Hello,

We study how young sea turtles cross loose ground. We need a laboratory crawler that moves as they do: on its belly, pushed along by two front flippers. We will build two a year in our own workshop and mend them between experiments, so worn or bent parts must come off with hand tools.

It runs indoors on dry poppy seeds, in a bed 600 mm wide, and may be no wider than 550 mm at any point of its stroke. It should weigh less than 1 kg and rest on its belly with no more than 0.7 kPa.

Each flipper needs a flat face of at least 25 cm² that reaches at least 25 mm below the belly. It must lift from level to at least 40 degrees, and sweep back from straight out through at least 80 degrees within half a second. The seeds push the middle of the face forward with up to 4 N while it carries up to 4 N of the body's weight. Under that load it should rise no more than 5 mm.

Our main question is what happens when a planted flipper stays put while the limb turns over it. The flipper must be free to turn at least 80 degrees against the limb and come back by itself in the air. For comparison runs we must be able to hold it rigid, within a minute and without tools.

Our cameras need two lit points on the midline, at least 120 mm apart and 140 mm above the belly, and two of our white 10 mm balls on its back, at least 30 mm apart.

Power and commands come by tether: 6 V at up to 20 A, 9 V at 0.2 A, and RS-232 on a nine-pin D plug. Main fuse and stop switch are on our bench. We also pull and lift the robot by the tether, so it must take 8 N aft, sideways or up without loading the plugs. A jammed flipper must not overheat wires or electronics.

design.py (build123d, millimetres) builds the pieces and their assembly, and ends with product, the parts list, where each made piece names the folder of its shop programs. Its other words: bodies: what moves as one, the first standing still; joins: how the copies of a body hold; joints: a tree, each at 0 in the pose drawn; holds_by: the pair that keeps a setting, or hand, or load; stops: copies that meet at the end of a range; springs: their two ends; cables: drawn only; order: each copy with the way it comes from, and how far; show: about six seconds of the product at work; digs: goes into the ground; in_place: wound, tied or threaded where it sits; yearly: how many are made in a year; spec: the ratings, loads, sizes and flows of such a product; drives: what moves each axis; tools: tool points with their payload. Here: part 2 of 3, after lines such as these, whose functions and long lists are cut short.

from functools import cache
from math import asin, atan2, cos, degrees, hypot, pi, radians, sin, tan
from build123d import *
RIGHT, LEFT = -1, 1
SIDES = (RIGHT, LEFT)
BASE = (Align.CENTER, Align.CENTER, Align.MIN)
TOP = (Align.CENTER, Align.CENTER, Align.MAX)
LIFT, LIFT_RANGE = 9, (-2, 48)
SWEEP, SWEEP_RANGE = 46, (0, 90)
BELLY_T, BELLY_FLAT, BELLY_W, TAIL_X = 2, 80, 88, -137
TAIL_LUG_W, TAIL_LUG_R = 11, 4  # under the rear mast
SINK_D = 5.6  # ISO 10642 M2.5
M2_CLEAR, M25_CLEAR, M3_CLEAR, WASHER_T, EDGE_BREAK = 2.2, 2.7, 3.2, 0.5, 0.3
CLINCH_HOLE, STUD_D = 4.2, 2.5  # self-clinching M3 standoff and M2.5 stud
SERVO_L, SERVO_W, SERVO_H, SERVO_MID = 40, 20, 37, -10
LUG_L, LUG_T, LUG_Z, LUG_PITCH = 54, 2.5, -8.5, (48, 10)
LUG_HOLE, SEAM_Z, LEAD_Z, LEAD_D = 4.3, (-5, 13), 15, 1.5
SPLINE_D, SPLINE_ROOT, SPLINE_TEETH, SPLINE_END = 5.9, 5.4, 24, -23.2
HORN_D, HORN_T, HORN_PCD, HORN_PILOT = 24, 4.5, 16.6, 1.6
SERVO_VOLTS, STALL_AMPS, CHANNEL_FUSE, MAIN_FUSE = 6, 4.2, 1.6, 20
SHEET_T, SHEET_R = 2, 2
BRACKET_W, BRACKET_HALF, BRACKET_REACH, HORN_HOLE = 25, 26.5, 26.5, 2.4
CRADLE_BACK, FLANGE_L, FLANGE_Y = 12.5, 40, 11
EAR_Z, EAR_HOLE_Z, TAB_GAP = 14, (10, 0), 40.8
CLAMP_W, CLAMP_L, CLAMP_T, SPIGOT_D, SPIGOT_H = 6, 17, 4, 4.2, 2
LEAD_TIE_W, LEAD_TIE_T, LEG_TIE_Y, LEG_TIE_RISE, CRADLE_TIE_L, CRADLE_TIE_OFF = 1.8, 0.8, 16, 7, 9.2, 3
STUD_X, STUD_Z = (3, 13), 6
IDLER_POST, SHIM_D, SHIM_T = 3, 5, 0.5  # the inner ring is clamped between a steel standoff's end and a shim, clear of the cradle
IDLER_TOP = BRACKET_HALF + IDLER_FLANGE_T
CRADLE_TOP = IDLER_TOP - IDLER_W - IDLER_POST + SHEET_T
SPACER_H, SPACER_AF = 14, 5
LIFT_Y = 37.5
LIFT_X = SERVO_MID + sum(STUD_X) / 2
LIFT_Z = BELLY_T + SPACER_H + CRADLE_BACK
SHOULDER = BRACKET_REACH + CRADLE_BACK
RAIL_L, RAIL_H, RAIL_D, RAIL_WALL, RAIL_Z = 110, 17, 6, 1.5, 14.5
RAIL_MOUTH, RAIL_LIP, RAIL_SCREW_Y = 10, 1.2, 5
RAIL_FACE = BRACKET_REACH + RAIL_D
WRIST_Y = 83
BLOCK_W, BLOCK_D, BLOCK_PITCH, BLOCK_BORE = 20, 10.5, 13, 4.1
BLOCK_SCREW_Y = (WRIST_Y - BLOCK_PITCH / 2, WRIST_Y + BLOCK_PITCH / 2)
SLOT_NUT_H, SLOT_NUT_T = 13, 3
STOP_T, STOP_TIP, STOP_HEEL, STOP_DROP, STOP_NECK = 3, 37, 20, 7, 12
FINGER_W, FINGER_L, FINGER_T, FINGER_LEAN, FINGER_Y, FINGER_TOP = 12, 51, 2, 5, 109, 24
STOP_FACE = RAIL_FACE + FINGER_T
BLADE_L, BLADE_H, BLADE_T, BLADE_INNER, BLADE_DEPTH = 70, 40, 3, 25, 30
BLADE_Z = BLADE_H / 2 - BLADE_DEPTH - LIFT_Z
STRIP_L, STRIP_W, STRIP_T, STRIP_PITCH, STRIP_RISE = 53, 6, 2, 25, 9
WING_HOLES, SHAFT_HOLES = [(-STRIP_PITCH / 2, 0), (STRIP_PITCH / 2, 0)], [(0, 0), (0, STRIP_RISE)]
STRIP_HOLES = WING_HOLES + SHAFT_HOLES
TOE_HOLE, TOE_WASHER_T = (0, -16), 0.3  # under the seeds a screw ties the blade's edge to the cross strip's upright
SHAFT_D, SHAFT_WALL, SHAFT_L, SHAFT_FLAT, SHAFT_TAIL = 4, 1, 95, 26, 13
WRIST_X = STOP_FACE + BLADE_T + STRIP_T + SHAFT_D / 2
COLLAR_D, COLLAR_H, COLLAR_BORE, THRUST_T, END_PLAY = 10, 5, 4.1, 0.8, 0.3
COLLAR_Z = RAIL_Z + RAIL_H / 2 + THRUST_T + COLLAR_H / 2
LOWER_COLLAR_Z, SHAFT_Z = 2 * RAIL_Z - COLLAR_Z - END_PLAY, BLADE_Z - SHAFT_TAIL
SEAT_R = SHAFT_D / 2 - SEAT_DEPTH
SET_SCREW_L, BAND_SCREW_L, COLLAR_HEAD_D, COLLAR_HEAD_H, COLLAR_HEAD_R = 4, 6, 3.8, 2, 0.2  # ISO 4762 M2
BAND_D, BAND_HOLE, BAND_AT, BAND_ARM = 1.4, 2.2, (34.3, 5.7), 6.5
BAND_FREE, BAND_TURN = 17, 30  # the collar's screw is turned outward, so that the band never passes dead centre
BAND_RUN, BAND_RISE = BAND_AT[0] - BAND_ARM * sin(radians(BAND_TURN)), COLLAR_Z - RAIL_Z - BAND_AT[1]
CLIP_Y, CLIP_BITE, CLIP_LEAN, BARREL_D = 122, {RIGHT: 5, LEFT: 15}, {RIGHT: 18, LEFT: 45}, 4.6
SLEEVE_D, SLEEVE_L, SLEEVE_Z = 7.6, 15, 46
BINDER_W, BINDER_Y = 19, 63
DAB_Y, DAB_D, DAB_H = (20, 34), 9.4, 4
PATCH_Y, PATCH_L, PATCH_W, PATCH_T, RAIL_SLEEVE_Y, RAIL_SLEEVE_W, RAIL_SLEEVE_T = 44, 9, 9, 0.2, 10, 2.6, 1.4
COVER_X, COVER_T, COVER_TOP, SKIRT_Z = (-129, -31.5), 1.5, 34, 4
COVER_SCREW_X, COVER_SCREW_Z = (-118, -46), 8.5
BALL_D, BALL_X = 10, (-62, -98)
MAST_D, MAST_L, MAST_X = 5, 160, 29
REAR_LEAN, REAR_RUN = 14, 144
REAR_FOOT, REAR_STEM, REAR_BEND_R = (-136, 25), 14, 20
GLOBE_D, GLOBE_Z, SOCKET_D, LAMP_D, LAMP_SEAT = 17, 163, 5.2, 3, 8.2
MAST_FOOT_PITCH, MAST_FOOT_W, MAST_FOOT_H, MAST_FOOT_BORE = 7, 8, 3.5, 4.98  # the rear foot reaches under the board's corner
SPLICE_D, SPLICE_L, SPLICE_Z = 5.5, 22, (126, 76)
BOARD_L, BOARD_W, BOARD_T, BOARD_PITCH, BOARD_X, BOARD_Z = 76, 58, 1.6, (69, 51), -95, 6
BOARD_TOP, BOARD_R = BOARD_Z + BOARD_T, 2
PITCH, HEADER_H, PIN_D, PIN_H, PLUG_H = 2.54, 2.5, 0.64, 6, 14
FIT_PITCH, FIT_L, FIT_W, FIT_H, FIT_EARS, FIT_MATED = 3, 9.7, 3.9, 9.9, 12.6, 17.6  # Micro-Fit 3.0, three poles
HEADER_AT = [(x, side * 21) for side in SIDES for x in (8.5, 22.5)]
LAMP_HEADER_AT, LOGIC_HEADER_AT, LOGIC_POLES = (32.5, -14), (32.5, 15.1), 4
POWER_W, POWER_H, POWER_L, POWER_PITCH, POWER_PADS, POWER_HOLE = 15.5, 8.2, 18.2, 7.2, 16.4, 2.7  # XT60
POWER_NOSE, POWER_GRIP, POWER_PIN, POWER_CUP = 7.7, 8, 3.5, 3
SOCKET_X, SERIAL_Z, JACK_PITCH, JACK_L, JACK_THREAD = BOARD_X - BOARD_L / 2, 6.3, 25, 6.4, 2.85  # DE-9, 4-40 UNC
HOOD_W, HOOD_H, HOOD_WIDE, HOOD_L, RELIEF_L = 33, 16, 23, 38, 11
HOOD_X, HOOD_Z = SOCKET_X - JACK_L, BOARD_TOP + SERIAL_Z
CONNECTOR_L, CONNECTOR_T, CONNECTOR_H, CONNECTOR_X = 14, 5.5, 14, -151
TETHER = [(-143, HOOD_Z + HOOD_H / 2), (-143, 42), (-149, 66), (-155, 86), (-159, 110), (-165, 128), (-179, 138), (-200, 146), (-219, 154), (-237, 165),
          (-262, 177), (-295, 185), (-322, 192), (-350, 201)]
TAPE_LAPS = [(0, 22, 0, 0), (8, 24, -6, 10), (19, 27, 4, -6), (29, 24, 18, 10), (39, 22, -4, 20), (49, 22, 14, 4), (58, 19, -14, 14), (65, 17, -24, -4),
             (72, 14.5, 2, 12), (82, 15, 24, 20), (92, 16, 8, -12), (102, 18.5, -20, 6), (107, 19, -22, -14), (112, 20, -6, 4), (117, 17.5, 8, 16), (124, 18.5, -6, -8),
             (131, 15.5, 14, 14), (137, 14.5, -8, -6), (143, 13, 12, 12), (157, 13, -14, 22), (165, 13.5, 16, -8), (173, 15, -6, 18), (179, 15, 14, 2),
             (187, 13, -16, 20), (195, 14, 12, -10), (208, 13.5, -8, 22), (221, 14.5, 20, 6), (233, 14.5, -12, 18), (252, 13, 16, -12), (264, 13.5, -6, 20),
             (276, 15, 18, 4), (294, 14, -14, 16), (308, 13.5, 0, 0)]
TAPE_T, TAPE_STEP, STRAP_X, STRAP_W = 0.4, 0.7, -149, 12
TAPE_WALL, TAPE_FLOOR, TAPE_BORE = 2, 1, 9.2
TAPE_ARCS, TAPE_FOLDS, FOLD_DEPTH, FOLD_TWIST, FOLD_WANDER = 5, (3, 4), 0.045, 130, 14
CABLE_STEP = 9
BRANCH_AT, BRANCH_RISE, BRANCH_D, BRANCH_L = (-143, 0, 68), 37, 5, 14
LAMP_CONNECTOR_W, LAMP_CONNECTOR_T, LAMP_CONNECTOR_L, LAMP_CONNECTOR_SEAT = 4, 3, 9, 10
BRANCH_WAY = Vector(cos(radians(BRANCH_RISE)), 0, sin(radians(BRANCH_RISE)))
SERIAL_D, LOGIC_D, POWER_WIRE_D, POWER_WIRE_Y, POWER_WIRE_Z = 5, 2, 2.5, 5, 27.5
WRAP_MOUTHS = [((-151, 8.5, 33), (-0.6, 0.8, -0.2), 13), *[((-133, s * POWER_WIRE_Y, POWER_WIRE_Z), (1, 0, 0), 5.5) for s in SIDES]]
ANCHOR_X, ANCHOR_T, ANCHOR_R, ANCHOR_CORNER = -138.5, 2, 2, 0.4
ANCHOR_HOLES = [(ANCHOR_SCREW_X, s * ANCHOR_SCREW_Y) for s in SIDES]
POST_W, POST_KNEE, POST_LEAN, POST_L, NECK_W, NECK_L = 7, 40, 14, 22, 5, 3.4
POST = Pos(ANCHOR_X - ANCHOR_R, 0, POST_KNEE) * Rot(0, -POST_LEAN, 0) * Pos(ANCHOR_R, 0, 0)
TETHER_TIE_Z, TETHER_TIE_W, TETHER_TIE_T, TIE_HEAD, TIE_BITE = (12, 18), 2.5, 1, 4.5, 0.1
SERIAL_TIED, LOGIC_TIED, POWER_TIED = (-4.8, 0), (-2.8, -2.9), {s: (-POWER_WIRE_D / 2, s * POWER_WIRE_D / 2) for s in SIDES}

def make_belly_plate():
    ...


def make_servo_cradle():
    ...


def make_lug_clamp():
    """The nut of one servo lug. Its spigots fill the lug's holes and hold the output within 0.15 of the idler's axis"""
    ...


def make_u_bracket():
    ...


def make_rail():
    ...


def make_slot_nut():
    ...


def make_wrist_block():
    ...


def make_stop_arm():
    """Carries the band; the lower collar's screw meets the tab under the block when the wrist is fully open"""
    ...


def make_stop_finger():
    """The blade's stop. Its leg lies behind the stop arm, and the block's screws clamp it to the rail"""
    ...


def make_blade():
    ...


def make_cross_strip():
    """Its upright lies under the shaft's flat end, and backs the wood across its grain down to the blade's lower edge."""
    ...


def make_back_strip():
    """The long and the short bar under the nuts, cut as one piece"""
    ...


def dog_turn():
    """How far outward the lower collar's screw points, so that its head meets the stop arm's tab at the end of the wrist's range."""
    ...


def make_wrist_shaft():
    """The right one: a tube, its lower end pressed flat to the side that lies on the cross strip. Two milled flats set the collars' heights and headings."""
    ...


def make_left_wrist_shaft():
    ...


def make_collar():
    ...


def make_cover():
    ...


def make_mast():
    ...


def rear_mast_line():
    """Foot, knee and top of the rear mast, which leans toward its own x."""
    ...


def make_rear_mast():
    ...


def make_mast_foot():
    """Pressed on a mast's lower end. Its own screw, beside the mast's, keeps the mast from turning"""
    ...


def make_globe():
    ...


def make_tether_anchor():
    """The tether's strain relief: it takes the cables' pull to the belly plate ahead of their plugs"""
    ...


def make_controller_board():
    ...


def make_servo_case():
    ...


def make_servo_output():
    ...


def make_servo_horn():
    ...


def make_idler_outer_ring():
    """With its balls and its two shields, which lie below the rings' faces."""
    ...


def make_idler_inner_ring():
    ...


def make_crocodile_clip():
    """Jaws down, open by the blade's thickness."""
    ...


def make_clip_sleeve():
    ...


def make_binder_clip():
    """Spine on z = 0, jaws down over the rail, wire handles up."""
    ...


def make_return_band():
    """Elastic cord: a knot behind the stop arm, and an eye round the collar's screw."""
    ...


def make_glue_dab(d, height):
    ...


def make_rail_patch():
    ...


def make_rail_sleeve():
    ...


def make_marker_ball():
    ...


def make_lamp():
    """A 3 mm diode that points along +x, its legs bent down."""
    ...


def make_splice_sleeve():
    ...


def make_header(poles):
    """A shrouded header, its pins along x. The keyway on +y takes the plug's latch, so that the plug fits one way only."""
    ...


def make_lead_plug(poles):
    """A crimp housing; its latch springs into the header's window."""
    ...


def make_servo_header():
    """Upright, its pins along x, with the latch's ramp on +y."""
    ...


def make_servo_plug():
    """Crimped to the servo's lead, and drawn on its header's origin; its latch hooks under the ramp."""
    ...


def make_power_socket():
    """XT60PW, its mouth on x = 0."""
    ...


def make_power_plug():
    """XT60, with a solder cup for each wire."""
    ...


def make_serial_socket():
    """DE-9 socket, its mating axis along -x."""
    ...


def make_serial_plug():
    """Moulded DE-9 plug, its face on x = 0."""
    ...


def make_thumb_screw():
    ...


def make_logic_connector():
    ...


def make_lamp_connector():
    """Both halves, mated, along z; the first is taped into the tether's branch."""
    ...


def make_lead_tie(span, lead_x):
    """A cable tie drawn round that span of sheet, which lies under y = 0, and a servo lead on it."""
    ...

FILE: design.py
def make_tether_tie():
    """A cable tie drawn tight round a neck of the anchor's post and the four cables behind it"""
    with BuildPart() as tie:
        with BuildSketch():
            Rectangle(ANCHOR_T, NECK_W, align=(Align.MIN, Align.CENTER))
            for at, d in ((SERIAL_TIED, SERIAL_D), (LOGIC_TIED, LOGIC_D)):
                with Locations(at):
                    Circle(d / 2 - TIE_BITE)
            held = make_hull()
            offset(amount=TETHER_TIE_T)
            add(held, mode=Mode.SUBTRACT)
        extrude(amount=TETHER_TIE_W / 2, both=True)
        with Locations((-TETHER_TIE_T / 2, NECK_W / 2, 0)):
            Box(TIE_HEAD, TIE_HEAD - TETHER_TIE_T, TIE_HEAD, align=(Align.MAX, Align.MIN, Align.CENTER))
    return tie.part


@cache
def tether_middle():
    places = [Vector(x, 0, z) for x, z in TETHER]
    return Edge.make_spline(places, [Vector(UP), (places[-1] - places[-2]).normalized()])


def tether_plane(along):
    """Square to the tether, that far from its foot; its x points to the left."""
    middle = tether_middle()
    return Plane(middle @ (along / middle.length), (0, 1, 0), middle % (along / middle.length))


def tape_outline(d, lap):
    """Arcs of tape that bulge over the cables and meet in creases, which wander from lap to lap."""
    twist, step = lap * FOLD_TWIST, 180 / TAPE_ARCS
    ripple = [sum(cos(radians(folds * k * step + twist)) for folds in TAPE_FOLDS) for k in range(2 * TAPE_ARCS)]
    rim = [Vector(d / 2 * (1 + FOLD_DEPTH * high), 0).rotate(Axis.Z, k * step + FOLD_WANDER * sin(radians(2 * twist))) for k, high in enumerate(ripple)]
    with BuildSketch(Plane.XY, mode=Mode.PRIVATE) as outline:
        with BuildLine():
            for k in range(TAPE_ARCS):
                ThreePointArc(rim[2 * k - 2], rim[2 * k - 1], rim[2 * k])
        make_face()
    return outline.sketch


def make_tether_wrap():
    """Tape wound lap over lap round the cables and their anchor, with turns round the serial plug."""
    skin, room = [], []
    for lap, (along, d, pitch, roll) in enumerate(TAPE_LAPS):
        edge = tether_plane(along).location * Rot(pitch, roll, 0)
        at_end = lap in (0, len(TAPE_LAPS) - 1)
        skin.append(edge * tape_outline(d, lap))
        if not at_end:
            skin.append(edge * Pos(0, 0, TAPE_T) * tape_outline(d - 2 * TAPE_STEP, lap))
        room.append(tether_plane(along).offset(TAPE_FLOOR if at_end else 0) * Circle(max(0.9 * d - 2 * TAPE_WALL, TAPE_BORE) / 2))
    with BuildPart() as wrap:
        loft(skin, ruled=True)
        with Locations(facing(BRANCH_AT, BRANCH_WAY)):
            Cylinder(BRANCH_D / 2, BRANCH_L, align=BASE)
            with Locations((0, 0, BRANCH_L)):
                Hole(1.2, BRANCH_L + 3)
        with BuildSketch(Plane(LAMP_CONNECTOR)):
            RectangleRounded(LAMP_CONNECTOR_W, LAMP_CONNECTOR_T, 1)
        extrude(amount=LAMP_CONNECTOR_L, mode=Mode.SUBTRACT)
        loft(room, ruled=True, mode=Mode.SUBTRACT)
        with Locations((STRAP_X, 0, HOOD_Z)):
            Box(STRAP_W, HOOD_W + 2 * TAPE_T, HOOD_H + 2 * TAPE_T)
            Box(STRAP_W, HOOD_W, HOOD_H, mode=Mode.SUBTRACT)
        for at, heading, diameter in WRAP_MOUTHS:
            with Locations(facing(at, heading)):
                Cylinder(diameter / 2, 14, mode=Mode.SUBTRACT)
        add(make_tether_anchor(), mode=Mode.SUBTRACT)
    return wrap.part


# ---------------------------------------------------------------- standard parts

def make_screw(d, length, head_d, head_h, crown=0.3, key=None):
    """Head on z = 0, shank down; a hexagon socket, or else a cross recess."""
    with BuildPart() as screw:
        Cylinder(head_d / 2, head_h, align=BASE)
        fillet(screw.edges().sort_by(Axis.Z)[-1], crown)
        Cylinder(d / 2, length, align=TOP)
        chamfer(screw.edges().sort_by(Axis.Z)[0], 0.12 * d)
        with BuildSketch(Plane.XY.offset(head_h)):
            if key:
                RegularPolygon(key / 2, 6, major_radius=False)
            else:
                Rectangle(d, d / 5)
                Rectangle(d / 5, d)
        extrude(amount=-0.55 * head_h, mode=Mode.SUBTRACT)
    return screw.part


def make_sunk_screw(length):
    with BuildPart() as screw:
        Cone(2.5 / 2, SINK_D / 2, (SINK_D - 2.5) / 2, align=TOP)
        Cylinder(2.5 / 2, length, align=TOP)
        with BuildSketch():
            RegularPolygon(1.5 / 2, 6, major_radius=False)
        extrude(amount=-1, mode=Mode.SUBTRACT)
    return screw.part


def make_nut(d, across_flats, height):
    with BuildPart() as nut:
        with BuildSketch():
            RegularPolygon(across_flats / 2, 6, major_radius=False)
            Circle(d / 2, mode=Mode.SUBTRACT)
        extrude(amount=height)
    return nut.part


def make_lock_nut(d, across_flats, hexagon, height):
    with BuildPart() as nut:
        add(make_nut(d, across_flats, hexagon))
        with Locations((0, 0, hexagon)):
            Cylinder(0.47 * across_flats, height - hexagon, align=BASE)
        fillet(nut.edges().sort_by(Axis.Z)[-1], 0.4)
        Hole(d / 2)
    return nut.part


def make_ring(bore, outside, height):
    with BuildPart() as ring:
        Cylinder(outside / 2, height, align=BASE)
        Hole(bore / 2)
    return ring.part


def make_stud():
    with BuildPart() as stud:
        Cylinder(STUD_D / 2, 8, align=BASE)
        chamfer(stud.edges().sort_by(Axis.Z)[-1], 0.3)
    return stud.part


# ---------------------------------------------------------------- places

def facing(at, axis, x_dir=None):
    return (Plane(at, x_dir, axis) if x_dir else Plane(at, z_dir=axis)).location


UP, DOWN, FORWARD, BACK = (0, 0, 1), (0, 0, -1), (1, 0, 0), (-1, 0, 0)


def lift_frame(s):
    return facing((LIFT_X, s * LIFT_Y, LIFT_Z), FORWARD, (0, s, 0))


def shoulder(s):
    return Pos(0, s * LIFT_Y, LIFT_Z) * Rot(s * LIFT, 0, 0) * Pos(0, s * SHOULDER, 0)


def limb(s):
    return shoulder(s) * Rot(0, 0, s * SWEEP)


def wrist(s):
    return limb(s) * Pos(WRIST_X, s * WRIST_Y, 0)


def on_edge(s, x, thickness, y, z):
    """A flat piece that stands along the limb with its rear face at x."""
    return limb(s) * facing((x + (thickness if s == RIGHT else 0), s * y, z), (s, 0, 0), (0, s, 0))


def point(frame, *at):
    return list((frame * Pos(*at)).position)


def way(frame, *heading):
    return list((frame * Pos(*heading)).position - frame.position)


def stance():
    """In mid-stroke the blades reach 13 mm below the belly. On seeds they sink in; on a hard floor they and the tail carry the robot, its nose 6 degrees up."""
    tail = Vector(REAR_FOOT[0] - TAIL_LUG_W / 2, 0, 0)
    corners = [Vector(point(limb(LEFT), x, WRIST_Y - BLADE_INNER, BLADE_Z - BLADE_H / 2)) - tail for x in (STOP_FACE, STOP_FACE + BLADE_T)]
    return Pos(tail) * Rot(0, min(degrees(atan2(corner.Z, corner.X)) for corner in corners), 0) * Pos(-tail)


STANCE = stance()

# The four driven joints: right lift, right sweep, left lift, left sweep.
SERVOS = [frame(s) for s in SIDES for frame in (lift_frame, shoulder)]
OUTPUTS = [frame for s in SIDES for frame in (lift_frame(s) * Rot(0, 0, s * LIFT), limb(s))]
CRADLES = [servo * Pos(SERVO_MID, 0, 0) * Rot(0, 0, 180 * (j < 2)) for j, servo in enumerate(SERVOS)]

STUD_HOLES = [(a * x, b * STUD_Z) for x in STUD_X for a in SIDES for b in SIDES]
EAR_HOLES = [(a * (LUG_PITCH[0] - 1) / 2, z) for a in SIDES for z in EAR_HOLE_Z]
WEB_STUD_HOLES = [(a * STUD_Z, b * (STUD_X[1] - STUD_X[0]) / 2) for a in SIDES for b in SIDES]
WEB_RAIL_HOLES = [(a * RAIL_SCREW_Y, b * RAIL_Z) for a in SIDES for b in SIDES]
LUG_HOLES = [(SERVO_MID + a * LUG_PITCH[0] / 2, b * LUG_PITCH[1] / 2) for a in SIDES for b in SIDES]


def studs(j):
    """Studs out through a cradle's back: down to the spacers, or in through the lift bracket's web."""
    s = SIDES[j // 2]
    columns = STUD_X if j % 2 else (-STUD_X[1], STUD_X[0])
    return [SERVOS[j] * facing((SERVO_MID + x, -s * (CRADLE_BACK - SHEET_T), b * STUD_Z), (0, -s, 0), UP) for x in columns for b in SIDES]


SPACER_AT = [tuple(stud.position)[:2] for j in (0, 2) for stud in studs(j)]
# The front mast's foot points back, the rear mast's to the left.
MAST_FEET = [Pos(MAST_X, 0, BELLY_T) * Rot(0, 0, 180), Pos(*REAR_FOOT, BELLY_T) * Rot(0, 0, 90)]
SUNK_HOLES = [*SPACER_AT, (MAST_X, 0), REAR_FOOT, *[tuple((foot * Pos(MAST_FOOT_PITCH, 0)).position)[:2] for foot in MAST_FEET]]
REAR_MAST = Pos(*REAR_FOOT, BELLY_T) * Rot(0, 0, -degrees(asin(REAR_FOOT[1] / rear_mast_line()[-1].X)))
REAR_TOP, REAR_WAY = point(REAR_MAST, rear_mast_line()[-1]), Vector(way(REAR_MAST * Rot(0, REAR_LEAN, 0), *UP))
# Each mast's own upright, on which its globe lies at GLOBE_Z.
MASTS = [Pos(MAST_X, 0), facing(REAR_TOP, REAR_WAY, Vector(0, 1, 0).cross(REAR_WAY)) * Pos(0, 0, -BELLY_T - MAST_L)]
BOARD_POSTS = [(BOARD_X + a * BOARD_PITCH[0] / 2, b * BOARD_PITCH[1] / 2) for a in SIDES for b in SIDES]
BOARD = Pos(BOARD_X, 0, BOARD_TOP)
SERVO_HEADERS = [BOARD * Pos(x, y) * Rot(0, 0, 180 * (y < 0)) for x, y in HEADER_AT]
LAMP_HEADER, LOGIC_HEADER = [BOARD * Pos(at) * Rot(0, 0, -90) for at in (LAMP_HEADER_AT, LOGIC_HEADER_AT)]
POWER_SOCKET = BOARD * Pos(BOARD_L / 2, 0)
LAMP_CONNECTOR = facing(Vector(BRANCH_AT) + BRANCH_WAY * LAMP_CONNECTOR_SEAT, BRANCH_WAY, (0, 1, 0))
PLUG_TOP, SERVO_PLUG_TOP = BOARD_TOP + HEADER_H + PLUG_H, BOARD_TOP + FIT_MATED
LEAD_TOP = SERVO_PLUG_TOP + 4.8
CONNECTOR_Y = -HOOD_W / 2 - TAPE_T - CONNECTOR_T / 2
SPLICE_X = SPLICE_D / 2 + MAST_D / 2 - 0.6
BLOCK_FACE = STOP_FACE + STOP_T + BLOCK_D
FLANGE_X, LEG_X, BACK_Z = LIFT_X + CRADLE_TOP, LIFT_X + BRACKET_HALF, LIFT_Z - CRADLE_BACK
FLANGE_TIE_Y, FLANGE_TIE_Z = LIFT_Y + 2 * SERVO_MID, LIFT_Z + FLANGE_Y - CRADLE_TIE_L / 2
EAR_TIE_X, EAR_TIE_Y = LIFT_X + sum(EAR_HOLE_Z) / 2, LIFT_Y + SERVO_MID + EAR_HOLES[-1][0]


def clip_frame(s):
    """Parked on the blade; moved inboard over the stop finger, the clip locks the wrist."""
    return limb(s) * Pos(STOP_FACE + BLADE_T / 2, s * CLIP_Y, BLADE_Z + BLADE_H / 2 - CLIP_BITE[s]) * Rot(-s * CLIP_LEAN[s], 0, 0)


def crank(s):
    """The upper collar, its screw along x."""
    return wrist(s) * Pos(0, 0, COLLAR_Z) * Rot(0, 0, s * BAND_TURN)


def dog(s):
    """The lower collar, its screw along x."""
    return wrist(s) * Pos(0, 0, LOWER_COLLAR_Z) * Rot(0, 0, s * dog_turn())


def in_rail(y):
    """On the floor of the right rail's channel, x outward."""
    return limb(RIGHT) * facing((BRACKET_REACH + RAIL_WALL, -y, RAIL_Z), FORWARD, (0, -1, 0))


def leg_tie(s):
    """Round the lift bracket's front leg."""
    return shoulder(s) * facing((LEG_X, s * (LEG_TIE_Y - SHOULDER), 0), (0, 1, 0), UP)


def cradle_ties(s):
    """Through the lift cradle's spare holes: one on its flange, one under its outer ear."""
    return [facing((FLANGE_X, s * FLANGE_TIE_Y, FLANGE_TIE_Z), (0, -1, 0), DOWN), facing((EAR_TIE_X, s * EAR_TIE_Y, BACK_Z), (0, 1, 0), FORWARD)]


def band_frame(s):
    return limb(s) * Pos(STOP_FACE, s * (WRIST_Y + BAND_AT[0]), RAIL_Z + BAND_AT[1]) * Rot(degrees(atan2(BAND_RISE, -s * BAND_RUN)), 0, 0)


def blade_hole(s, x, hole, axis):
    return limb(s) * facing((x, s * (WRIST_Y + hole[0]), BLADE_Z + hole[1]), axis, (0, 1, 0))


if __name__ == "__main__":
    cradle, bracket, case, output, horn = make_servo_cradle(), make_u_bracket(), make_servo_case(), make_servo_output(), make_servo_horn()
    outer_ring, inner_ring, stud = make_idler_outer_ring(), make_idler_inner_ring(), make_stud()
    idler_standoff, idler_shim = make_ring(3, CLINCH_HOLE, IDLER_POST), make_ring(3.1, SHIM_D, SHIM_T)
    rail, slot_nut, block, stop_arm, finger = make_rail(), make_slot_nut(), make_wrist_block(), make_stop_arm(), make_stop_finger()
    blade, strip, back_strip, collar, band = make_blade(), make_cross_strip(), make_back_strip(), make_collar(), make_return_band()
    clip, sleeve, binder, dab = make_crocodile_clip(), make_clip_sleeve(), make_binder_clip(), make_glue_dab(DAB_D, DAB_H)
    globe, lamp, splice, ball = make_globe(), make_lamp(), make_splice_sleeve(), make_marker_ball()
    servo_header, servo_plug, thumb_screw = make_servo_header(), make_servo_plug(), make_thumb_screw()
    lug_clamp, anchor_screw, tether_tie, mast_foot = make_lug_clamp(), make_sunk_screw(5), make_tether_tie(), make_mast_foot()
    long_tie, short_tie = make_lead_tie(BRACKET_W, LEG_TIE_RISE), make_lead_tie(CRADLE_TIE_L, CRADLE_TIE_OFF)
    lug_screw, board_screw = make_screw(3, 10, 5.6, 2.4, 1.2), make_screw(3, 5, 5.6, 2.4, 1.2)
    idler_screw, spline_screw = make_screw(3, 8, 5.7, 1.65, 1.4, 2), make_screw(3, 6, 5.7, 1.65, 1.4, 2)
    horn_screw, cover_screw = make_screw(2.2, 6.5, 4.2, 1.8, 0.7), make_screw(2, 4, 4, 1.6, 0.8)
    rail_screw, block_screw = make_screw(3, 8, 5.5, 3, key=2.5), make_screw(3, 20, 5.5, 3, key=2.5)
    blade_screw, shaft_screw, sunk_screw = make_screw(2, 10, 4, 1.6, 0.8), make_screw(2, 12, 4, 1.6, 0.8), make_sunk_screw(6)
    set_screw, band_screw = [make_screw(2, length, COLLAR_HEAD_D, COLLAR_HEAD_H, COLLAR_HEAD_R, 1.5) for length in (SET_SCREW_L, BAND_SCREW_L)]
    nut_m3, nut_m25, nut_m2 = make_lock_nut(3, 5.5, 2.4, 4), make_lock_nut(2.5, 5, 2, 2.75), make_lock_nut(2, 4, 1.6, 2.2)
    toe_screw, toe_washer = make_screw(2, 8, 4, 1.6, 0.8), make_ring(M2_CLEAR, 5, TOE_WASHER_T)
    spacer = make_nut(2.5, SPACER_AF, SPACER_H)
    washer, thrust_washer, standoff = make_ring(3.2, 7, WASHER_T), make_ring(4.3, 9, THRUST_T), make_ring(3, CLINCH_HOLE, BOARD_Z)
    strip_face = STOP_FACE + BLADE_T + STRIP_T

    assembly = Compound(children=[
        Location() * make_belly_plate(),  # Belly plate-1
        *[Pos(x, y, BELLY_T) * spacer for x, y in SPACER_AT],  # Spacer
        *[facing((x, y, 0), DOWN) * sunk_screw for x, y in SUNK_HOLES],  # Belly screw
        *[place * cradle for place in CRADLES],  # Servo cradle
        *[place * stud for j in range(4) for place in studs(j)],  # Stud
        *[place * Pos(0, 0, 2 * SHEET_T) * nut_m25 for j in (1, 3) for place in studs(j)],  # Stud nut
        *[servo * Pos(0, 0, CRADLE_TOP - SHEET_T) * idler_standoff for servo in SERVOS],  # Idler standoff
        *[servo * case for servo in SERVOS],  # Servo case
        *[servo * Pos(x, y, LUG_Z + SHEET_T + WASHER_T * (j % 2)) * lug_screw for j, servo in enumerate(SERVOS) for x, y in LUG_HOLES],  # Lug screw
        *[shoulder(s) * Pos(x, y, LUG_Z + SHEET_T) * washer for s in SIDES for x, y in LUG_HOLES],  # Lug washer
        *[servo * Pos(SERVO_MID + a * LUG_PITCH[0] / 2, 0, LUG_Z - LUG_T) * lug_clamp for servo in SERVOS for a in SIDES],  # Lug clamp
        *[place * output for place in OUTPUTS],  # Servo output
        *[place * horn for place in OUTPUTS],  # Servo horn
        *[place * facing((0, 0, SHEET_T - BRACKET_HALF), DOWN) * spline_screw for place in OUTPUTS],  # Spline screw
        *[place * bracket for place in OUTPUTS],  # U-bracket
        *[place * Rot(0, 0, 90 * k) * facing((HORN_PCD / 2, 0, -BRACKET_HALF), DOWN) * horn_screw for place in OUTPUTS for k in range(4)],  # Horn screw
        *[place * Pos(0, 0, BRACKET_HALF) * outer_ring for place in OUTPUTS],  # Idler outer ring
        *[servo * Pos(0, 0, BRACKET_HALF) * inner_ring for servo in SERVOS],  # Idler inner ring
        *[servo * Pos(0, 0, IDLER_TOP) * idler_shim for servo in SERVOS],  # Idler shim
        *[servo * Pos(0, 0, IDLER_TOP + SHIM_T) * idler_screw for servo in SERVOS],  # Idler screw
        *[limb(s) * Pos(BRACKET_REACH, 0, RAIL_Z) * Rot(180 * (s == RIGHT), 0, 0) * rail for s in SIDES],  # Rail
        *[limb(s) * facing((BRACKET_REACH + RAIL_WALL, a * RAIL_SCREW_Y, RAIL_Z), FORWARD) * rail_screw for s in SIDES for a in SIDES],  # Rail screw
        *[limb(s) * facing((BRACKET_REACH - SHEET_T, a * RAIL_SCREW_Y, RAIL_Z), BACK, UP) * nut_m3 for s in SIDES for a in SIDES],  # Rail nut
        *[on_edge(s, RAIL_FACE - RAIL_LIP - SLOT_NUT_T, SLOT_NUT_T, WRIST_Y, RAIL_Z) * slot_nut for s in SIDES],  # Slot nut
        *[on_edge(s, STOP_FACE, STOP_T, WRIST_Y, RAIL_Z) * stop_arm for s in SIDES],  # Stop arm
        *[on_edge(s, RAIL_FACE, FINGER_T, WRIST_Y, RAIL_Z) * finger for s in SIDES],  # Stop finger
        *[wrist(s) * Pos(0, 0, RAIL_Z) * block for s in SIDES],  # Wrist block
        *[limb(s) * facing((BLOCK_FACE, s * y, RAIL_Z), FORWARD) * washer for s in SIDES for y in BLOCK_SCREW_Y],  # Block washer
        *[limb(s) * facing((BLOCK_FACE + WASHER_T, s * y, RAIL_Z), FORWARD) * block_screw for s in SIDES for y in BLOCK_SCREW_Y],  # Block screw
        *[limb(s) * Pos(BRACKET_REACH + RAIL_D / 2, s * BINDER_Y, RAIL_Z + RAIL_H / 2) * binder for s in SIDES],  # Binder clip
        *[on_edge(s, STOP_FACE, BLADE_T, WRIST_Y, BLADE_Z) * blade for s in SIDES],  # Blade
        *[on_edge(s, STOP_FACE + BLADE_T, STRIP_T, WRIST_Y, BLADE_Z) * strip for s in SIDES],  # Cross strip
        *[on_edge(s, STOP_FACE - STRIP_T, STRIP_T, WRIST_Y, BLADE_Z) * back_strip for s in SIDES],  # Back strip

        wrist(RIGHT) * Pos(0, 0, SHAFT_Z) * make_wrist_shaft(),  # Wrist shaft-1
        wrist(LEFT) * Pos(0, 0, SHAFT_Z) * make_left_wrist_shaft(),  # Left wrist shaft-1
        *[blade_hole(s, strip_face, hole, FORWARD) * blade_screw for s in SIDES for hole in WING_HOLES],  # Blade screw
        *[blade_hole(s, strip_face + 2 * SHAFT_WALL, hole, FORWARD) * shaft_screw for s in SIDES for hole in SHAFT_HOLES],  # Shaft screw
        *[blade_hole(s, STOP_FACE - STRIP_T, hole, BACK) * nut_m2 for s in SIDES for hole in STRIP_HOLES],  # Blade nut
        *[blade_hole(s, strip_face, TOE_HOLE, FORWARD) * toe_screw for s in SIDES],  # Toe screw
        *[blade_hole(s, STOP_FACE, TOE_HOLE, BACK) * toe_washer for s in SIDES],  # Toe washer
        *[blade_hole(s, STOP_FACE - TOE_WASHER_T, TOE_HOLE, BACK) * nut_m2 for s in SIDES],  # Toe nut
        *[place * collar for s in SIDES for place in (dog(s), crank(s))],  # Collar
        *[wrist(s) * Pos(0, 0, z) * thrust_washer for s in SIDES for z in (LOWER_COLLAR_Z + COLLAR_H / 2, RAIL_Z + RAIL_H / 2)],  # Thrust washer
        *[dog(s) * facing((SEAT_R + SET_SCREW_L, 0, 0), FORWARD) * set_screw for s in SIDES],  # Set screw
        *[crank(s) * facing((SEAT_R + BAND_SCREW_L, 0, 0), FORWARD) * band_screw for s in SIDES],  # Band screw
        *[band_frame(s) * band for s in SIDES],  # Return band
        *[clip_frame(s) * clip for s in SIDES],  # Crocodile clip
        clip_frame(RIGHT) * Pos(0, 0, SLEEVE_Z) * sleeve,  # Red clip sleeve-1
        clip_frame(LEFT) * Pos(0, 0, SLEEVE_Z) * sleeve,  # Black clip sleeve-1
        *[in_rail(y) * dab for y in DAB_Y],  # Glue dab
        in_rail(PATCH_Y) * make_rail_patch(),  # Rail patch-1
        in_rail(RAIL_SLEEVE_Y) * make_rail_sleeve(),  # Rail sleeve-1
        *[leg_tie(s) * long_tie for s in SIDES],  # Bracket tie
        *[place * short_tie for s in SIDES for place in cradle_ties(s)],  # Cradle tie
        *[Pos(x, y) * standoff for x, y in BOARD_POSTS],  # Board standoff
        Pos(BOARD_X, 0, BOARD_Z) * make_controller_board(),  # Controller board-1
        *[Pos(x, y, BOARD_TOP) * board_screw for x, y in BOARD_POSTS],  # Board screw
        *[place * servo_header for place in SERVO_HEADERS],  # Servo header
        LAMP_HEADER * make_header(2),  # Lamp header-1
        LOGIC_HEADER * make_header(LOGIC_POLES),  # Logic header-1
        POWER_SOCKET * make_power_socket(),  # Power socket-1
        *[place * servo_plug for place in SERVO_HEADERS],  # Servo plug
        LAMP_HEADER * Pos(0, 0, HEADER_H) * make_lead_plug(2),  # Lamp plug-1
        LOGIC_HEADER * Pos(0, 0, HEADER_H) * make_lead_plug(LOGIC_POLES),  # Logic plug-1
        POWER_SOCKET * make_power_plug(),  # Power plug-1
        Pos(SOCKET_X, 0, HOOD_Z) * make_serial_socket(),  # Serial socket-1
        Pos(HOOD_X, 0, HOOD_Z) * make_serial_plug(),  # Serial plug-1
        *[facing((HOOD_X - HOOD_WIDE, s * JACK_PITCH / 2, HOOD_Z), BACK) * thumb_screw for s in SIDES],  # Thumb screw
        Location() * make_tether_anchor(),  # Tether anchor-1
        *[facing((x, y, 0), DOWN) * anchor_screw for x, y in ANCHOR_HOLES],  # Anchor screw
        *[POST * Pos(0, 0, z) * tether_tie for z in TETHER_TIE_Z],  # Tether tie
        Location() * make_tether_wrap(),  # Tether wrap-1
        Pos(CONNECTOR_X, CONNECTOR_Y, HOOD_Z) * make_logic_connector(),  # Logic connector-1
        LAMP_CONNECTOR * make_lamp_connector(),  # Lamp connector-1
        Location() * make_cover(),  # Cover-1
        *[facing((x, s * (BELLY_W / 2 + COVER_T), COVER_SCREW_Z), (0, s, 0)) * cover_screw for s in SIDES for x in COVER_SCREW_X],  # Cover screw
        *[Pos(x, 0, COVER_TOP) * ball for x in BALL_X],  # Marker ball
        Pos(MAST_X, 0, BELLY_T) * make_mast(),  # Mast-1
        REAR_MAST * make_rear_mast(),  # Rear mast-1
        *[place * mast_foot for place in MAST_FEET],  # Mast foot
        *[mast * Pos(0, 0, GLOBE_Z) * globe for mast in MASTS],  # Globe
        *[mast * Pos(-LAMP_SEAT, 0, GLOBE_Z) * lamp for mast in MASTS],  # Lamp
        MASTS[0] * Pos(-SPLICE_X, 0, SPLICE_Z[0]) * splice,  # Splice sleeve-1
        MASTS[1] * Pos(SPLICE_X, 0, SPLICE_Z[1]) * Rot(0, 0, 180) * splice,  # Splice sleeve-2
    ])
    assembly.locate(STANCE)


# ---------------------------------------------------------------- cables

NAME = {RIGHT: "right", LEFT: "left"}


def laid(corners, radius):
    """Points and headings along straights that are joined by bends of that radius. A corner is a body and a place."""
    bodies, places = [body for body, _ in corners], [Vector(*at) for _, at in corners]
    runs = [(b - a).normalized() for a, b in zip(places, places[1:])]
    through = [(bodies[0], places[0], runs[0])]
    for body, at, before, after in zip(bodies[1:], places[1:], runs, runs[1:]):
        lead = radius * tan(radians(before.get_angle(after)) / 2)
        through += [(body, at - before * lead, before), (body, at + after * lead, after)]
    through.append((bodies[-1], places[-1], runs[-1]))
    kept = [a for a, b in zip(through, through[1:]) if (a[1] - b[1]).length > 0.3] + through[-1:]
    return [[body, list(at), list(heading)] for body, at, heading in kept]


def fixed(*places):
    return [("body", at) for at in places]


def cable(d, finish, through):
    return {"d": d, "finish": finish, "through": [[body, point(STANCE, *at), way(STANCE, *heading)] for body, at, heading in through]}


def lift_lead(s):
    """Tied under the cradle's ear, and back between the spacers and the belly's side"""
    x, end, tied_x, under = LIFT_X + LEAD_Z, LIFT_Y + SERVO_MID + SERVO_L / 2 + 1, EAR_TIE_X + CRADLE_TIE_OFF, BACK_Z - LEAD_D / 2
    plug_x, plug_y, _ = SERVO_HEADERS[1 + s].position
    return laid(fixed((x, s * end, LIFT_Z), (x, s * (end + 10.5), LIFT_Z), (tied_x, s * (end + 10.5), under), (tied_x, s * LIFT_Y, under), (-8, s * LIFT_Y, under), (-20, s * LIFT_Y, 11),
                      (-46, s * 25.5, 11), (-46, s * 25.5, LEAD_TOP), (plug_x, plug_y, LEAD_TOP), (plug_x, plug_y, SERVO_PLUG_TOP)), 4.7)


def sweep_lead(s):
    """Tied to the lift bracket and to the cradle's flange. Between the ties it crosses the lift axis, so that it bends there and keeps its length"""
    end, on_leg, on_flange, tied_z = SERVO_MID + SERVO_L / 2 + 1, LEG_X + LEAD_D / 2, FLANGE_X + LEAD_D / 2, FLANGE_TIE_Z - CRADLE_TIE_OFF
    plug_x, plug_y, _ = SERVO_HEADERS[2 + s].position
    carried = [(f"{NAME[s]} shoulder", point(shoulder(s), x, s * y, z)) for x, y, z in (
        (end, 0, LEAD_Z), (16, 0, LEAD_Z), (16, -9, LEAD_Z), (on_leg + 1, -16, LEAD_Z - 1), (on_leg, LEG_TIE_Y - SHOULDER + 2, LEG_TIE_RISE + 1), (on_leg, LEG_TIE_Y - SHOULDER - 1, LEG_TIE_RISE - 0.5))]
    over_idler = [["body", [on_leg + 4.5, s * LIFT_Y, LIFT_Z], list(Vector(0, -s, -0.4).normalized())]]
    aboard = fixed((on_leg + 2, s * (FLANGE_TIE_Y + 9), LIFT_Z + 1), (on_flange, s * (FLANGE_TIE_Y + 3), tied_z), (on_flange, s * 9.5, tied_z), (on_flange, s * 9.5, 13.5), (-18, s * 9.5, 13.5),
                   (-34, plug_y, 13.5), (-46, plug_y, 13.5), (-46, plug_y, LEAD_TOP), (plug_x, plug_y, LEAD_TOP), (plug_x, plug_y, SERVO_PLUG_TOP))
    return laid(carried, 4.7) + over_idler + laid(aboard, 4.7)


def up_tether(across, aside, start=51):
    """A cable's way up inside the tape, from that far above its foot to a little beyond its end."""
    planes = [tether_plane(along) for along in range(start, TAPE_LAPS[-1][0], CABLE_STEP)]
    planes.append(tether_plane(TAPE_LAPS[-1][0]).offset(12))
    return [["body", list(plane.from_local_coords((aside, -across, 0))), list(plane.z_dir)] for plane in planes]


def through_ties(at, start):
    """A cable's straight way up the anchor's post, from that height on it to the top of the upper tie."""
    return [point(POST, *at, z) for z in (start, TETHER_TIE_Z[-1] + TETHER_TIE_W / 2)]


def serial_cable():
    start = HOOD_X - HOOD_L - RELIEF_L
    return laid(fixed((start, 0, HOOD_Z), (start - 15.5, 0, HOOD_Z), (start - 15.5, 32, 19), (-169, 32, 25), *through_ties(SERIAL_TIED, -8)), 15.4) + up_tether(-1.9, 0.3)


def logic_cable():
    start = CONNECTOR_X - CONNECTOR_L / 2
    return laid(fixed((start, CONNECTOR_Y, HOOD_Z), (-182, CONNECTOR_Y, HOOD_Z + 1), (-196, -5, 19), (-197, 14, 22), (-185, 27, 26), (-169, 25, 31), (-153.5, 8, 35.5), (-148.5, -5.5, 39), *through_ties(LOGIC_TIED, 6)), 6.5) + up_tether(-0.4, -3.2)


def logic_wire(k):
    x, y, _ = point(LOGIC_HEADER, -k * (LOGIC_POLES - 1) * PITCH / 2, 0, 0)
    top, front, side = PLUG_TOP + 4.7, -34 + k, -35 - k
    return laid(fixed((x, y, PLUG_TOP), (x, y, top), (front, y, top), (front, y - 6, 19), (front, side, 19), (-124, side, 15 + k), (-141.5, CONNECTOR_Y, HOOD_Z + 2 * k),
                      (CONNECTOR_X + CONNECTOR_L / 2, CONNECTOR_Y, HOOD_Z + 2 * k)), 4.5)


def power_wire(k):
    x, y, z = point(POWER_SOCKET, POWER_GRIP + POWER_CUP, k * POWER_PITCH / 2, POWER_H / 2)
    side, behind = k * POWER_WIRE_Y, ANCHOR_X - POWER_WIRE_D / 2 - 0.5
    return laid(fixed((x, y, z), (x + 8, y, z), (x + 8, side, POWER_WIRE_Z), (behind, side, POWER_WIRE_Z), (behind, side, POST_KNEE - 2),
                      *through_ties(POWER_TIED[k], 7)), 7.8) + up_tether(1.9, k * 1.3)


def on_mast(mast, at, heading=UP):
    return ["body", point(mast, *at), way(mast, *Vector(heading).normalized())]


def wound(mast, z_from, z_to, angle_from, angle_to):
    """Thin wire wound round a mast."""
    radius, steps = MAST_D / 2 + 0.6, max(round(abs(angle_to - angle_from) / 60), 1)
    turn = radians(angle_to - angle_from)
    angles = [radians(angle_from) + turn * k / steps for k in range(steps + 1)]
    return [on_mast(mast, (radius * cos(a), radius * sin(a), z_from + (z_to - z_from) * k / steps), (-radius * turn * sin(a), radius * turn * cos(a), z_to - z_from)) for k, a in enumerate(angles)]


def through_splice(mast, x, z, k):
    return [on_mast(mast, (x, k * 0.5, z - 1)), on_mast(mast, (x, k * 0.5, z + SPLICE_L + 1))]


def lamp_leg(mast, k):
    return [on_mast(mast, (-LAMP_SEAT - 2.25, k, GLOBE_Z - 5))]


def front_lamp_wire(k):
    """Over the left lift servo and its cradle's flange, and under the sweep lead's tie there"""
    mast, plug = MASTS[0], point(LAMP_HEADER, -k * PITCH / 2, 0, HEADER_H + PLUG_H)
    x, y, z = FLANGE_X + 0.8, FLANGE_TIE_Y + 4.5 + k * 0.5, LIFT_Z + SERVO_W / 2 + 0.6
    tied_z = FLANGE_TIE_Z - CRADLE_TIE_OFF + 1.6 - k * 0.4
    run = laid(fixed(plug, (*plug[:2], 31), (-35, 3 + k, 31), (-29, 8 + k, 31), (-22, y, z), (12, y, z), (x, y, z + 2.9), (x, y, tied_z), (x, 12, tied_z), (MAST_X - 4, 2, 46 + k)), 2.5)[:-1]
    return run + wound(mast, 53 + k, SPLICE_Z[0] - 12 + k, 200, 1200) + through_splice(mast, -SPLICE_X, SPLICE_Z[0], k) + lamp_leg(mast, k)


def rear_lamp_feed(k):
    down = [[body, at, [-c for c in along]] for body, at, along in up_tether(1.2, k * 3.6, 60)[::-1]]
    return down + [["body", point(LAMP_CONNECTOR, k * aside, 0, reach), list(BRANCH_WAY)] for aside, reach in ((3.6, -LAMP_CONNECTOR_SEAT - 5.5), (0.45, -LAMP_CONNECTOR_SEAT), (0.45, 0))]


def rear_lamp_wire(k):
    """From the tether's branch to the mast, down round it, and up through the splice."""
    mast, splice_z = MASTS[1], SPLICE_Z[1]
    plug = ["body", point(LAMP_CONNECTOR, k * 0.45, 0, LAMP_CONNECTOR_L), list(BRANCH_WAY)]
    return [plug, *wound(mast, splice_z + 7 + k, splice_z - 9 + k, 180, 90), on_mast(mast, (SPLICE_X - 0.5, 3.5, splice_z - 12 + k), (1, -0.6, 0)),
            *through_splice(mast, SPLICE_X, splice_z, k), *wound(mast, splice_z + SPLICE_L + 7 + k, 147 + k, 40, 870), *lamp_leg(mast, k)]


# ---------------------------------------------------------------- product

def of(piece, index, count=1):
    """The copies of a piece that belong to one joint or one side."""
    return [f"{piece}-{index * count + k + 1}" for k in range(count)]


def every(piece, count):
    return of(piece, 0, count)


def one(piece, index):
    return f"{piece}-{index + 1}"


def fixed_half(j):
    return [*of("Servo cradle", j), *of("Stud", j, 4), *of("Idler standoff", j), *of("Servo case", j), *of("Lug screw", j, 4), *of("Lug clamp", j, 2), *of("Idler inner ring", j),
            *of("Idler shim", j), *of("Idler screw", j)]


def moving_half(j):
    return [*of("Servo output", j), *of("Servo horn", j), *of("Spline screw", j), *of("U-bracket", j), *of("Horn screw", j, 4), *of("Idler outer ring", j)]


def put(copies, frame=Location(), heading=UP, travel=20):
    return {"put": copies if isinstance(copies, list) else [copies], "from": way(STANCE * frame, *heading), "travel": travel}


def cradle_steps(j):
    """Standoff and studs are pressed into a cradle, and the servo is bolted in with its horn."""
    s, frame = SIDES[j // 2], SERVOS[j]
    washers = [put(of("Lug washer", j // 2, 4), frame, UP, 35)] if j % 2 else []
    return [{"put": of("Servo cradle", j)}, put(of("Idler standoff", j), frame, DOWN, 6), put(of("Stud", j, 4), frame, (0, s, 0), 30),
            put(of("Servo case", j) + of("Servo output", j), frame, (0, s, 0), 30), put(of("Lug clamp", j, 2), frame, DOWN, 15),
            *washers, put(of("Lug screw", j, 4), frame, UP, 35), put(of("Servo horn", j), frame, DOWN, 10)]


def closing_steps(j):
    """A bracket is fixed to its horn and carried on its idler, which slides in from outside."""
    frame = SERVOS[j]
    return [put(of("Idler outer ring", j) + of("Idler inner ring", j), frame, UP, 10), put(of("Idler shim", j), frame, UP, 5), put(of("Idler screw", j), frame, UP, 12), put(of("Spline screw", j) + of("Horn screw", j, 4), frame, DOWN, 12)]


def leg_steps(i):
    """One flipper, built on the bench from the blade inward."""
    s, lift, sweep = SIDES[i], 2 * i, 2 * i + 1
    n, frame = NAME[s], limb(s)
    blade = [{"put": of("Blade", i)}, put(of("Back strip", i), frame, BACK), put(of("Cross strip", i), frame, FORWARD), put(SHAFTS[i], frame, FORWARD),
             put(of("Blade screw", i, 2) + of("Shaft screw", i, 2) + of("Toe screw", i), frame, FORWARD), put(of("Toe washer", i), frame, BACK), put(of("Blade nut", i, 4) + of("Toe nut", i), frame, BACK),
             put(one("Collar", 2 * i), frame, UP, 55), put(of("Set screw", i), dog(s), FORWARD), put(one("Thrust washer", 2 * i), frame, UP, 50)]
    arm = [{"put": of("U-bracket", sweep)}, put(of("Rail", i), frame, FORWARD), put(of("Rail screw", i, 2), frame, FORWARD), put(of("Rail nut", i, 2), frame, BACK, 40),
           put(of("Slot nut", i), frame, (0, s, 0), 30), put(of("Stop finger", i), frame, FORWARD), put(of("Stop arm", i), frame, FORWARD), put(of("Wrist block", i), frame, FORWARD),
           put(of("Block washer", i, 2), frame, FORWARD), put(of("Block screw", i, 2), frame, FORWARD, 25), put(of("Binder clip", i), frame, UP),
           {"group": f"{n} blade set", "steps": blade}, put(f"@{n} blade set", frame, DOWN, 80),
           put(one("Thrust washer", 2 * i + 1), frame, UP, 30), put(one("Collar", 2 * i + 1), frame, UP, 30), put(of("Band screw", i), crank(s), FORWARD),
           {"put": of("Return band", i), "in_place": "tied"}, put(of("Crocodile clip", i), clip_frame(s), UP, 15), put(SLEEVES[i], clip_frame(s), UP)]
    if s == RIGHT:
        arm += [put("Rail patch-1", frame, FORWARD), put("Rail sleeve-1", frame, FORWARD), {"put": every("Glue dab", 2), "in_place": "poured"}]
    upper = [*cradle_steps(sweep), put(of("U-bracket", lift), shoulder(s), (0, -s, 0), 10),
             put(of("Stud nut", i, 4), shoulder(s), (0, -s, 0), 45),
             {"group": f"{n} arm", "steps": arm}, put(f"@{n} arm", frame, FORWARD, 60), *closing_steps(sweep)]
    return [*cradle_steps(lift), put(of("Spacer", i, 4), heading=DOWN), {"group": f"{n} upper leg", "steps": upper},
            put(f"@{n} upper leg", shoulder(s), (0, s, 0), 60), *closing_steps(lift), {"put": of("Bracket tie", i) + of("Cradle tie", i, 2), "in_place": "tied"}]


def thread(male, d, pitch, start, end):
    return {"male": male, "d": d, "pitch": pitch, "from": list(start), "to": list(end)}


def made(folder, material, finish, **more):
    return {"folder": folder, "material": material, "finish": finish, **more}


def bought(name, finish, material, grams, **more):
    return {"bought": name, "finish": finish, "material": material, "grams": grams, **more}


SLEEVES = ["Red clip sleeve-1", "Black clip sleeve-1"]
SHAFTS = ["Wrist shaft-1", "Left wrist shaft-1"]
SERVO = f"digital servo, standard size 40 x 20 x 37, steel gears, {SERVO_VOLTS} V 2.4 N m, {STALL_AMPS} A stalled"
IDLER = "flanged ball bearing F693ZZ 3 x 8 x 4"
SHEET = "aluminium 5052-H32"
TUBE = "aluminium 5052-H32"
BOARD_PARTS = [*every("Servo header", 4), "Lamp header-1", "Logic header-1", "Power socket-1", "Serial socket-1"]
LATCHED = [(one(f"{kind} plug", j), one(f"{kind} header", j)) for kind, count in (("Servo", 4), ("Lamp", 1), ("Logic", 1)) for j in range(count)]
MAST_COPIES = ["Mast-1", "Rear mast-1"]
STATIONS = [(j, f"{NAME[SIDES[j // 2]]} {('lift', 'sweep')[j % 2]}") for j in range(4)]


def pose(lift, sweep, bend, seconds):
    """Both flippers together, at these angles from level, from straight out and from the wrist's stop."""
    return {"move": {f"{n} {joint}": angle for n in NAME.values() for joint, angle in (("lift", lift - LIFT), ("sweep", sweep - SWEEP), ("wrist", bend))}, "seconds": seconds}


product = {
    "name": "Sea turtle robot",
    "yearly": 2,
    "pieces": {
        "Belly plate": made("belly_plate", SHEET, "aluminium", threads=[thread(False, 2, 0.4, (x, s * BELLY_W / 2, COVER_SCREW_Z), (x, s * (BELLY_W / 2 - BELLY_T), COVER_SCREW_Z)) for s in SIDES for x in COVER_SCREW_X]),
        "Servo cradle": made("servo_cradle", SHEET, "black anodised"),
        "U-bracket": made("u_bracket", SHEET, "black anodised"),
        "Lug clamp": made("lug_clamp", "aluminium 6061-T6", "aluminium", threads=[thread(False, 3, 0.5, (0, s * LUG_PITCH[1] / 2, SPIGOT_H), (0, s * LUG_PITCH[1] / 2, -CLAMP_T)) for s in SIDES]),
        "Rail": made("rail", "aluminium 6063-T6", "aluminium"),
        "Slot nut": made("slot_nut", "stainless steel 304", "stainless steel"),
        "Wrist block": made("wrist_block", "acrylic", "#d9d2b8 plastic"),
        "Stop arm": made("stop_arm", "acrylic", "#ece4c8 plastic"),
        "Stop finger": made("stop_finger", SHEET, "aluminium"),
        "Blade": made("blade", "cedar", "beech"),
        "Cross strip": made("cross_strip", SHEET, "aluminium"),
        "Back strip": made("back_strip", SHEET, "aluminium"),
        "Wrist shaft": made("wrist_shaft", TUBE, "aluminium"),
        "Left wrist shaft": made("left_wrist_shaft", TUBE, "aluminium"),
        "Collar": made("collar", "aluminium 6061-T6", "aluminium"),
        "Cover": made("cover", "ABS", "#38363a plastic"),
        "Mast": made("mast", "aluminium 6061-T6", "aluminium"),
        "Rear mast": made("rear_mast", "aluminium 6061-T6", "aluminium"),
        "Mast foot": made("mast_foot", "aluminium 6061-T6", "aluminium", threads=[thread(False, 2.5, 0.45, (MAST_FOOT_PITCH, 0, 0), (MAST_FOOT_PITCH, 0, MAST_FOOT_H))]),
        "Globe": made("globe", "PA12", "#eef3ff plastic"),
        "Tether anchor": made("tether_anchor", "stainless steel 304", "blackened steel", threads=[thread(False, 2.5, 0.45, (x, y, BELLY_T), (x, y, BELLY_T + ANCHOR_T)) for x, y in ANCHOR_HOLES]),
        "Controller board": made("controller_board", "FR4", "green"),
        "Servo case": bought(SERVO, "#22201e plastic", "PA6-GF30", 68),
        "Servo output": bought(SERVO, "steel", "steel", 2, threads=[thread(False, 3, 0.5, (0, 0, SPLINE_END), (0, 0, SPLINE_END + 6))]),
        "Servo horn": bought("servo disc horn 24 mm, 24-tooth spline", "white plastic", "PA6", 2),
        "Idler outer ring": bought(IDLER, "steel", "steel", 0.7),
        "Idler inner ring": bought(IDLER, "steel", "steel", 0.2),
        # Screws that end in tapped metal have a nylon locking patch
        "Idler screw": {"bought": "ISO7380 M3x8", "finish": "zinc steel"},
        "Spline screw": {"bought": "ISO7380 M3x6"},
        "Horn screw": {"bought": "TAPPING 2.2x6.5"},
        "Lug screw": {"bought": "ISO7045 M3x10"},
        "Lug washer": {"bought": "ISO7089 M3", "finish": "brass"},
        "Idler standoff": {"bought": f"STANDOFF M3x{IDLER_POST}"},
        "Idler shim": bought(f"shim ring 3 x {SHIM_D} x {SHIM_T}", "steel", "steel", 0.05),
        "Stud": {"bought": "STUD M2.5x8"},
        "Stud nut": {"bought": "ISO10511 M2.5", "finish": "blackened steel"},
        "Spacer": bought("hexagon spacer M2.5 x 14, tapped through", "brass", "brass", 2, threads=[thread(False, 2.5, 0.45, (0, 0, 0), (0, 0, SPACER_H))]),
        "Belly screw": {"bought": "ISO10642 M2.5x6", "finish": "zinc steel"},
        "Anchor screw": {"bought": "ISO10642 M2.5x5", "finish": "zinc steel"},
        "Rail screw": {"bought": "ISO4762 M3x8", "finish": "zinc steel"},
        "Rail nut": {"bought": "ISO10511 M3"},
        "Block screw": {"bought": "ISO4762 M3x20", "finish": "blackened steel"},
        "Block washer": {"bought": "ISO7089 M3", "finish": "blackened steel"},
        "Blade screw": {"bought": "ISO7045 M2x10"},
        "Shaft screw": {"bought": "ISO7045 M2x12"},
        "Blade nut": {"bought": "ISO10511 M2"},
        "Toe screw": {"bought": "ISO7045 M2x8"},
        "Toe washer": {"bought": "ISO7089 M2"},
        "Toe nut": {"bought": "ISO10511 M2"},
        "Thrust washer": {"bought": "NYLON M4"},
        "Set screw": {"bought": "ISO4762 M2x4", "finish": "blackened steel"},
        "Band screw": {"bought": "ISO4762 M2x6", "finish": "zinc steel"},
        "Return band": bought(f"elastic rubber cord {BAND_D} mm, {BAND_FREE} mm free length", "#e2b583 rubber", "rubber", 0.1),
        "Binder clip": bought("binder clip 19 mm", "#4a4128 paint", "spring steel", 2.5, flexible=True),
        "Crocodile clip": bought("crocodile clip 58 mm", "nickel", "steel", 4),
        "Red clip sleeve": bought("crocodile clip sleeve, red", "#e8281e plastic", "PVC", 0.5),
        "Black clip sleeve": bought("crocodile clip sleeve, black", "black plastic", "PVC", 0.5),
        "Glue dab": bought("hot-melt adhesive dab, EVA resin", "#cfc8b8 plastic", "resin", 0.2),  # EVA
        "Rail patch": bought("polyimide adhesive tape 9 mm", "#b04a14 plastic", "PET", 0.02),
        "Rail sleeve": bought("heat-shrink sleeve 2.4 mm", "black plastic", "PVC", 0.1),
        "Bracket tie": bought("cable tie 1.8 x 100", "black plastic", "PA6", 0.15),
        "Cradle tie": bought("cable tie 1.8 x 71", "black plastic", "PA6", 0.08),
        "Tether tie": bought("cable tie 2.5 x 100, 80 N", "black plastic", "PA6", 0.15),
        "Board standoff": {"bought": "STANDOFF M3x6"},
        "Board screw": {"bought": "ISO7045 M3x5"},
        "Servo header": bought("shrouded polarised header Micro-Fit 3.0 43650-0315, 3 poles, 5 A", "black plastic", "PBT-GF30", 0.7),
        "Lamp header": bought("shrouded polarised header, 2 poles, 2.54 mm, 3 A", "black plastic", "PBT-GF30", 0.5),
        "Logic header": bought("shrouded polarised header, 4 poles, 2.54 mm, 3 A", "black plastic", "PBT-GF30", 0.9),
        "Servo plug": bought("latching crimp plug Micro-Fit 3.0 43645-0300, 3 poles, 5 A", "black plastic", "PA6", 0.7),
        "Lamp plug": bought("latching crimp plug, 2 poles, 2.54 mm, 3 A", "black plastic", "PA6", 0.3),
        "Logic plug": bought("latching crimp plug, 4 poles, 2.54 mm, 3 A", "black plastic", "PA6", 0.5),
        "Power socket": bought("keyed board connector XT60PW-M, 2 poles, 30 A", "#e8b820 plastic", "PA6", 4),
        "Power plug": bought("keyed cable plug XT60-F, 2 poles, 30 A", "#e8b820 plastic", "PA6", 3.5),
        "Serial socket": bought("DE-9 socket, right-angle", "steel", "steel", 9, threads=[thread(False, JACK_THREAD, 0.635, (-JACK_L, s * JACK_PITCH / 2, 0), (-0.5, s * JACK_PITCH / 2, 0)) for s in SIDES]),
        "Serial plug": bought("DE-9 plug, moulded on its cable", "#e3d6ba plastic", "PVC", 22),
        "Thumb screw": bought("D-sub thumb screw 4-40", "#e3d6ba plastic", "steel", 2, threads=[thread(True, JACK_THREAD, 0.635, (0, 0, -HOOD_WIDE + 1), (0, 0, -HOOD_WIDE - 4))]),
        "Logic connector": bought("keyed in-line connector, 2 poles, 3 A", "#f0e9da plastic", "PA6", 1.5),
        "Lamp connector": bought("keyed in-line connector, 2 poles, 1.25 mm, 1 A", "black plastic", "PA6", 0.2),
        "Tether wrap": bought("PVC insulating tape 19 mm, wound", "black plastic", "PVC", 20),
        "Cover screw": {"bought": "ISO7045 M2x4", "finish": "blackened steel"},
        "Marker ball": bought("tracking marker ball 10 mm", "white plastic", "PS", 0.6),
        "Lamp": bought("LED 3 mm, white, 20 mA", "#dfe9ff plastic", "acrylic", 0.2),
        "Splice sleeve": bought("heat-shrink sleeve 6 mm", "black plastic", "PVC", 0.3),
    },
    "bodies": {
        "body": ["Belly plate-1"],
        **{f"{NAME[s]} shoulder": [*moving_half(2 * i), *fixed_half(2 * i + 1), *of("Stud nut", i, 4), *of("Lug washer", i, 4), *of("Bracket tie", i)] for i, s in enumerate(SIDES)},
        **{f"{NAME[s]} limb": [*moving_half(2 * i + 1), *of("Rail", i), *of("Rail screw", i, 2), *of("Rail nut", i, 2), *of("Slot nut", i), *of("Stop arm", i), *of("Stop finger", i),
                               *of("Wrist block", i), *of("Block washer", i, 2), *of("Block screw", i, 2), *of("Binder clip", i), *of("Return band", i),
                               *([*every("Glue dab", 2), "Rail patch-1", "Rail sleeve-1"] if s == RIGHT else [])] for i, s in enumerate(SIDES)},
        **{f"{NAME[s]} flipper": [*of("Blade", i), *of("Cross strip", i), *of("Back strip", i), SHAFTS[i], *of("Blade screw", i, 2), *of("Shaft screw", i, 2), *of("Blade nut", i, 4),
                                  *of("Toe screw", i), *of("Toe washer", i), *of("Toe nut", i), *of("Collar", i, 2),
                                  *of("Thrust washer", i, 2), *of("Set screw", i), *of("Band screw", i), *of("Crocodile clip", i), SLEEVES[i]] for i, s in enumerate(SIDES)},
    },
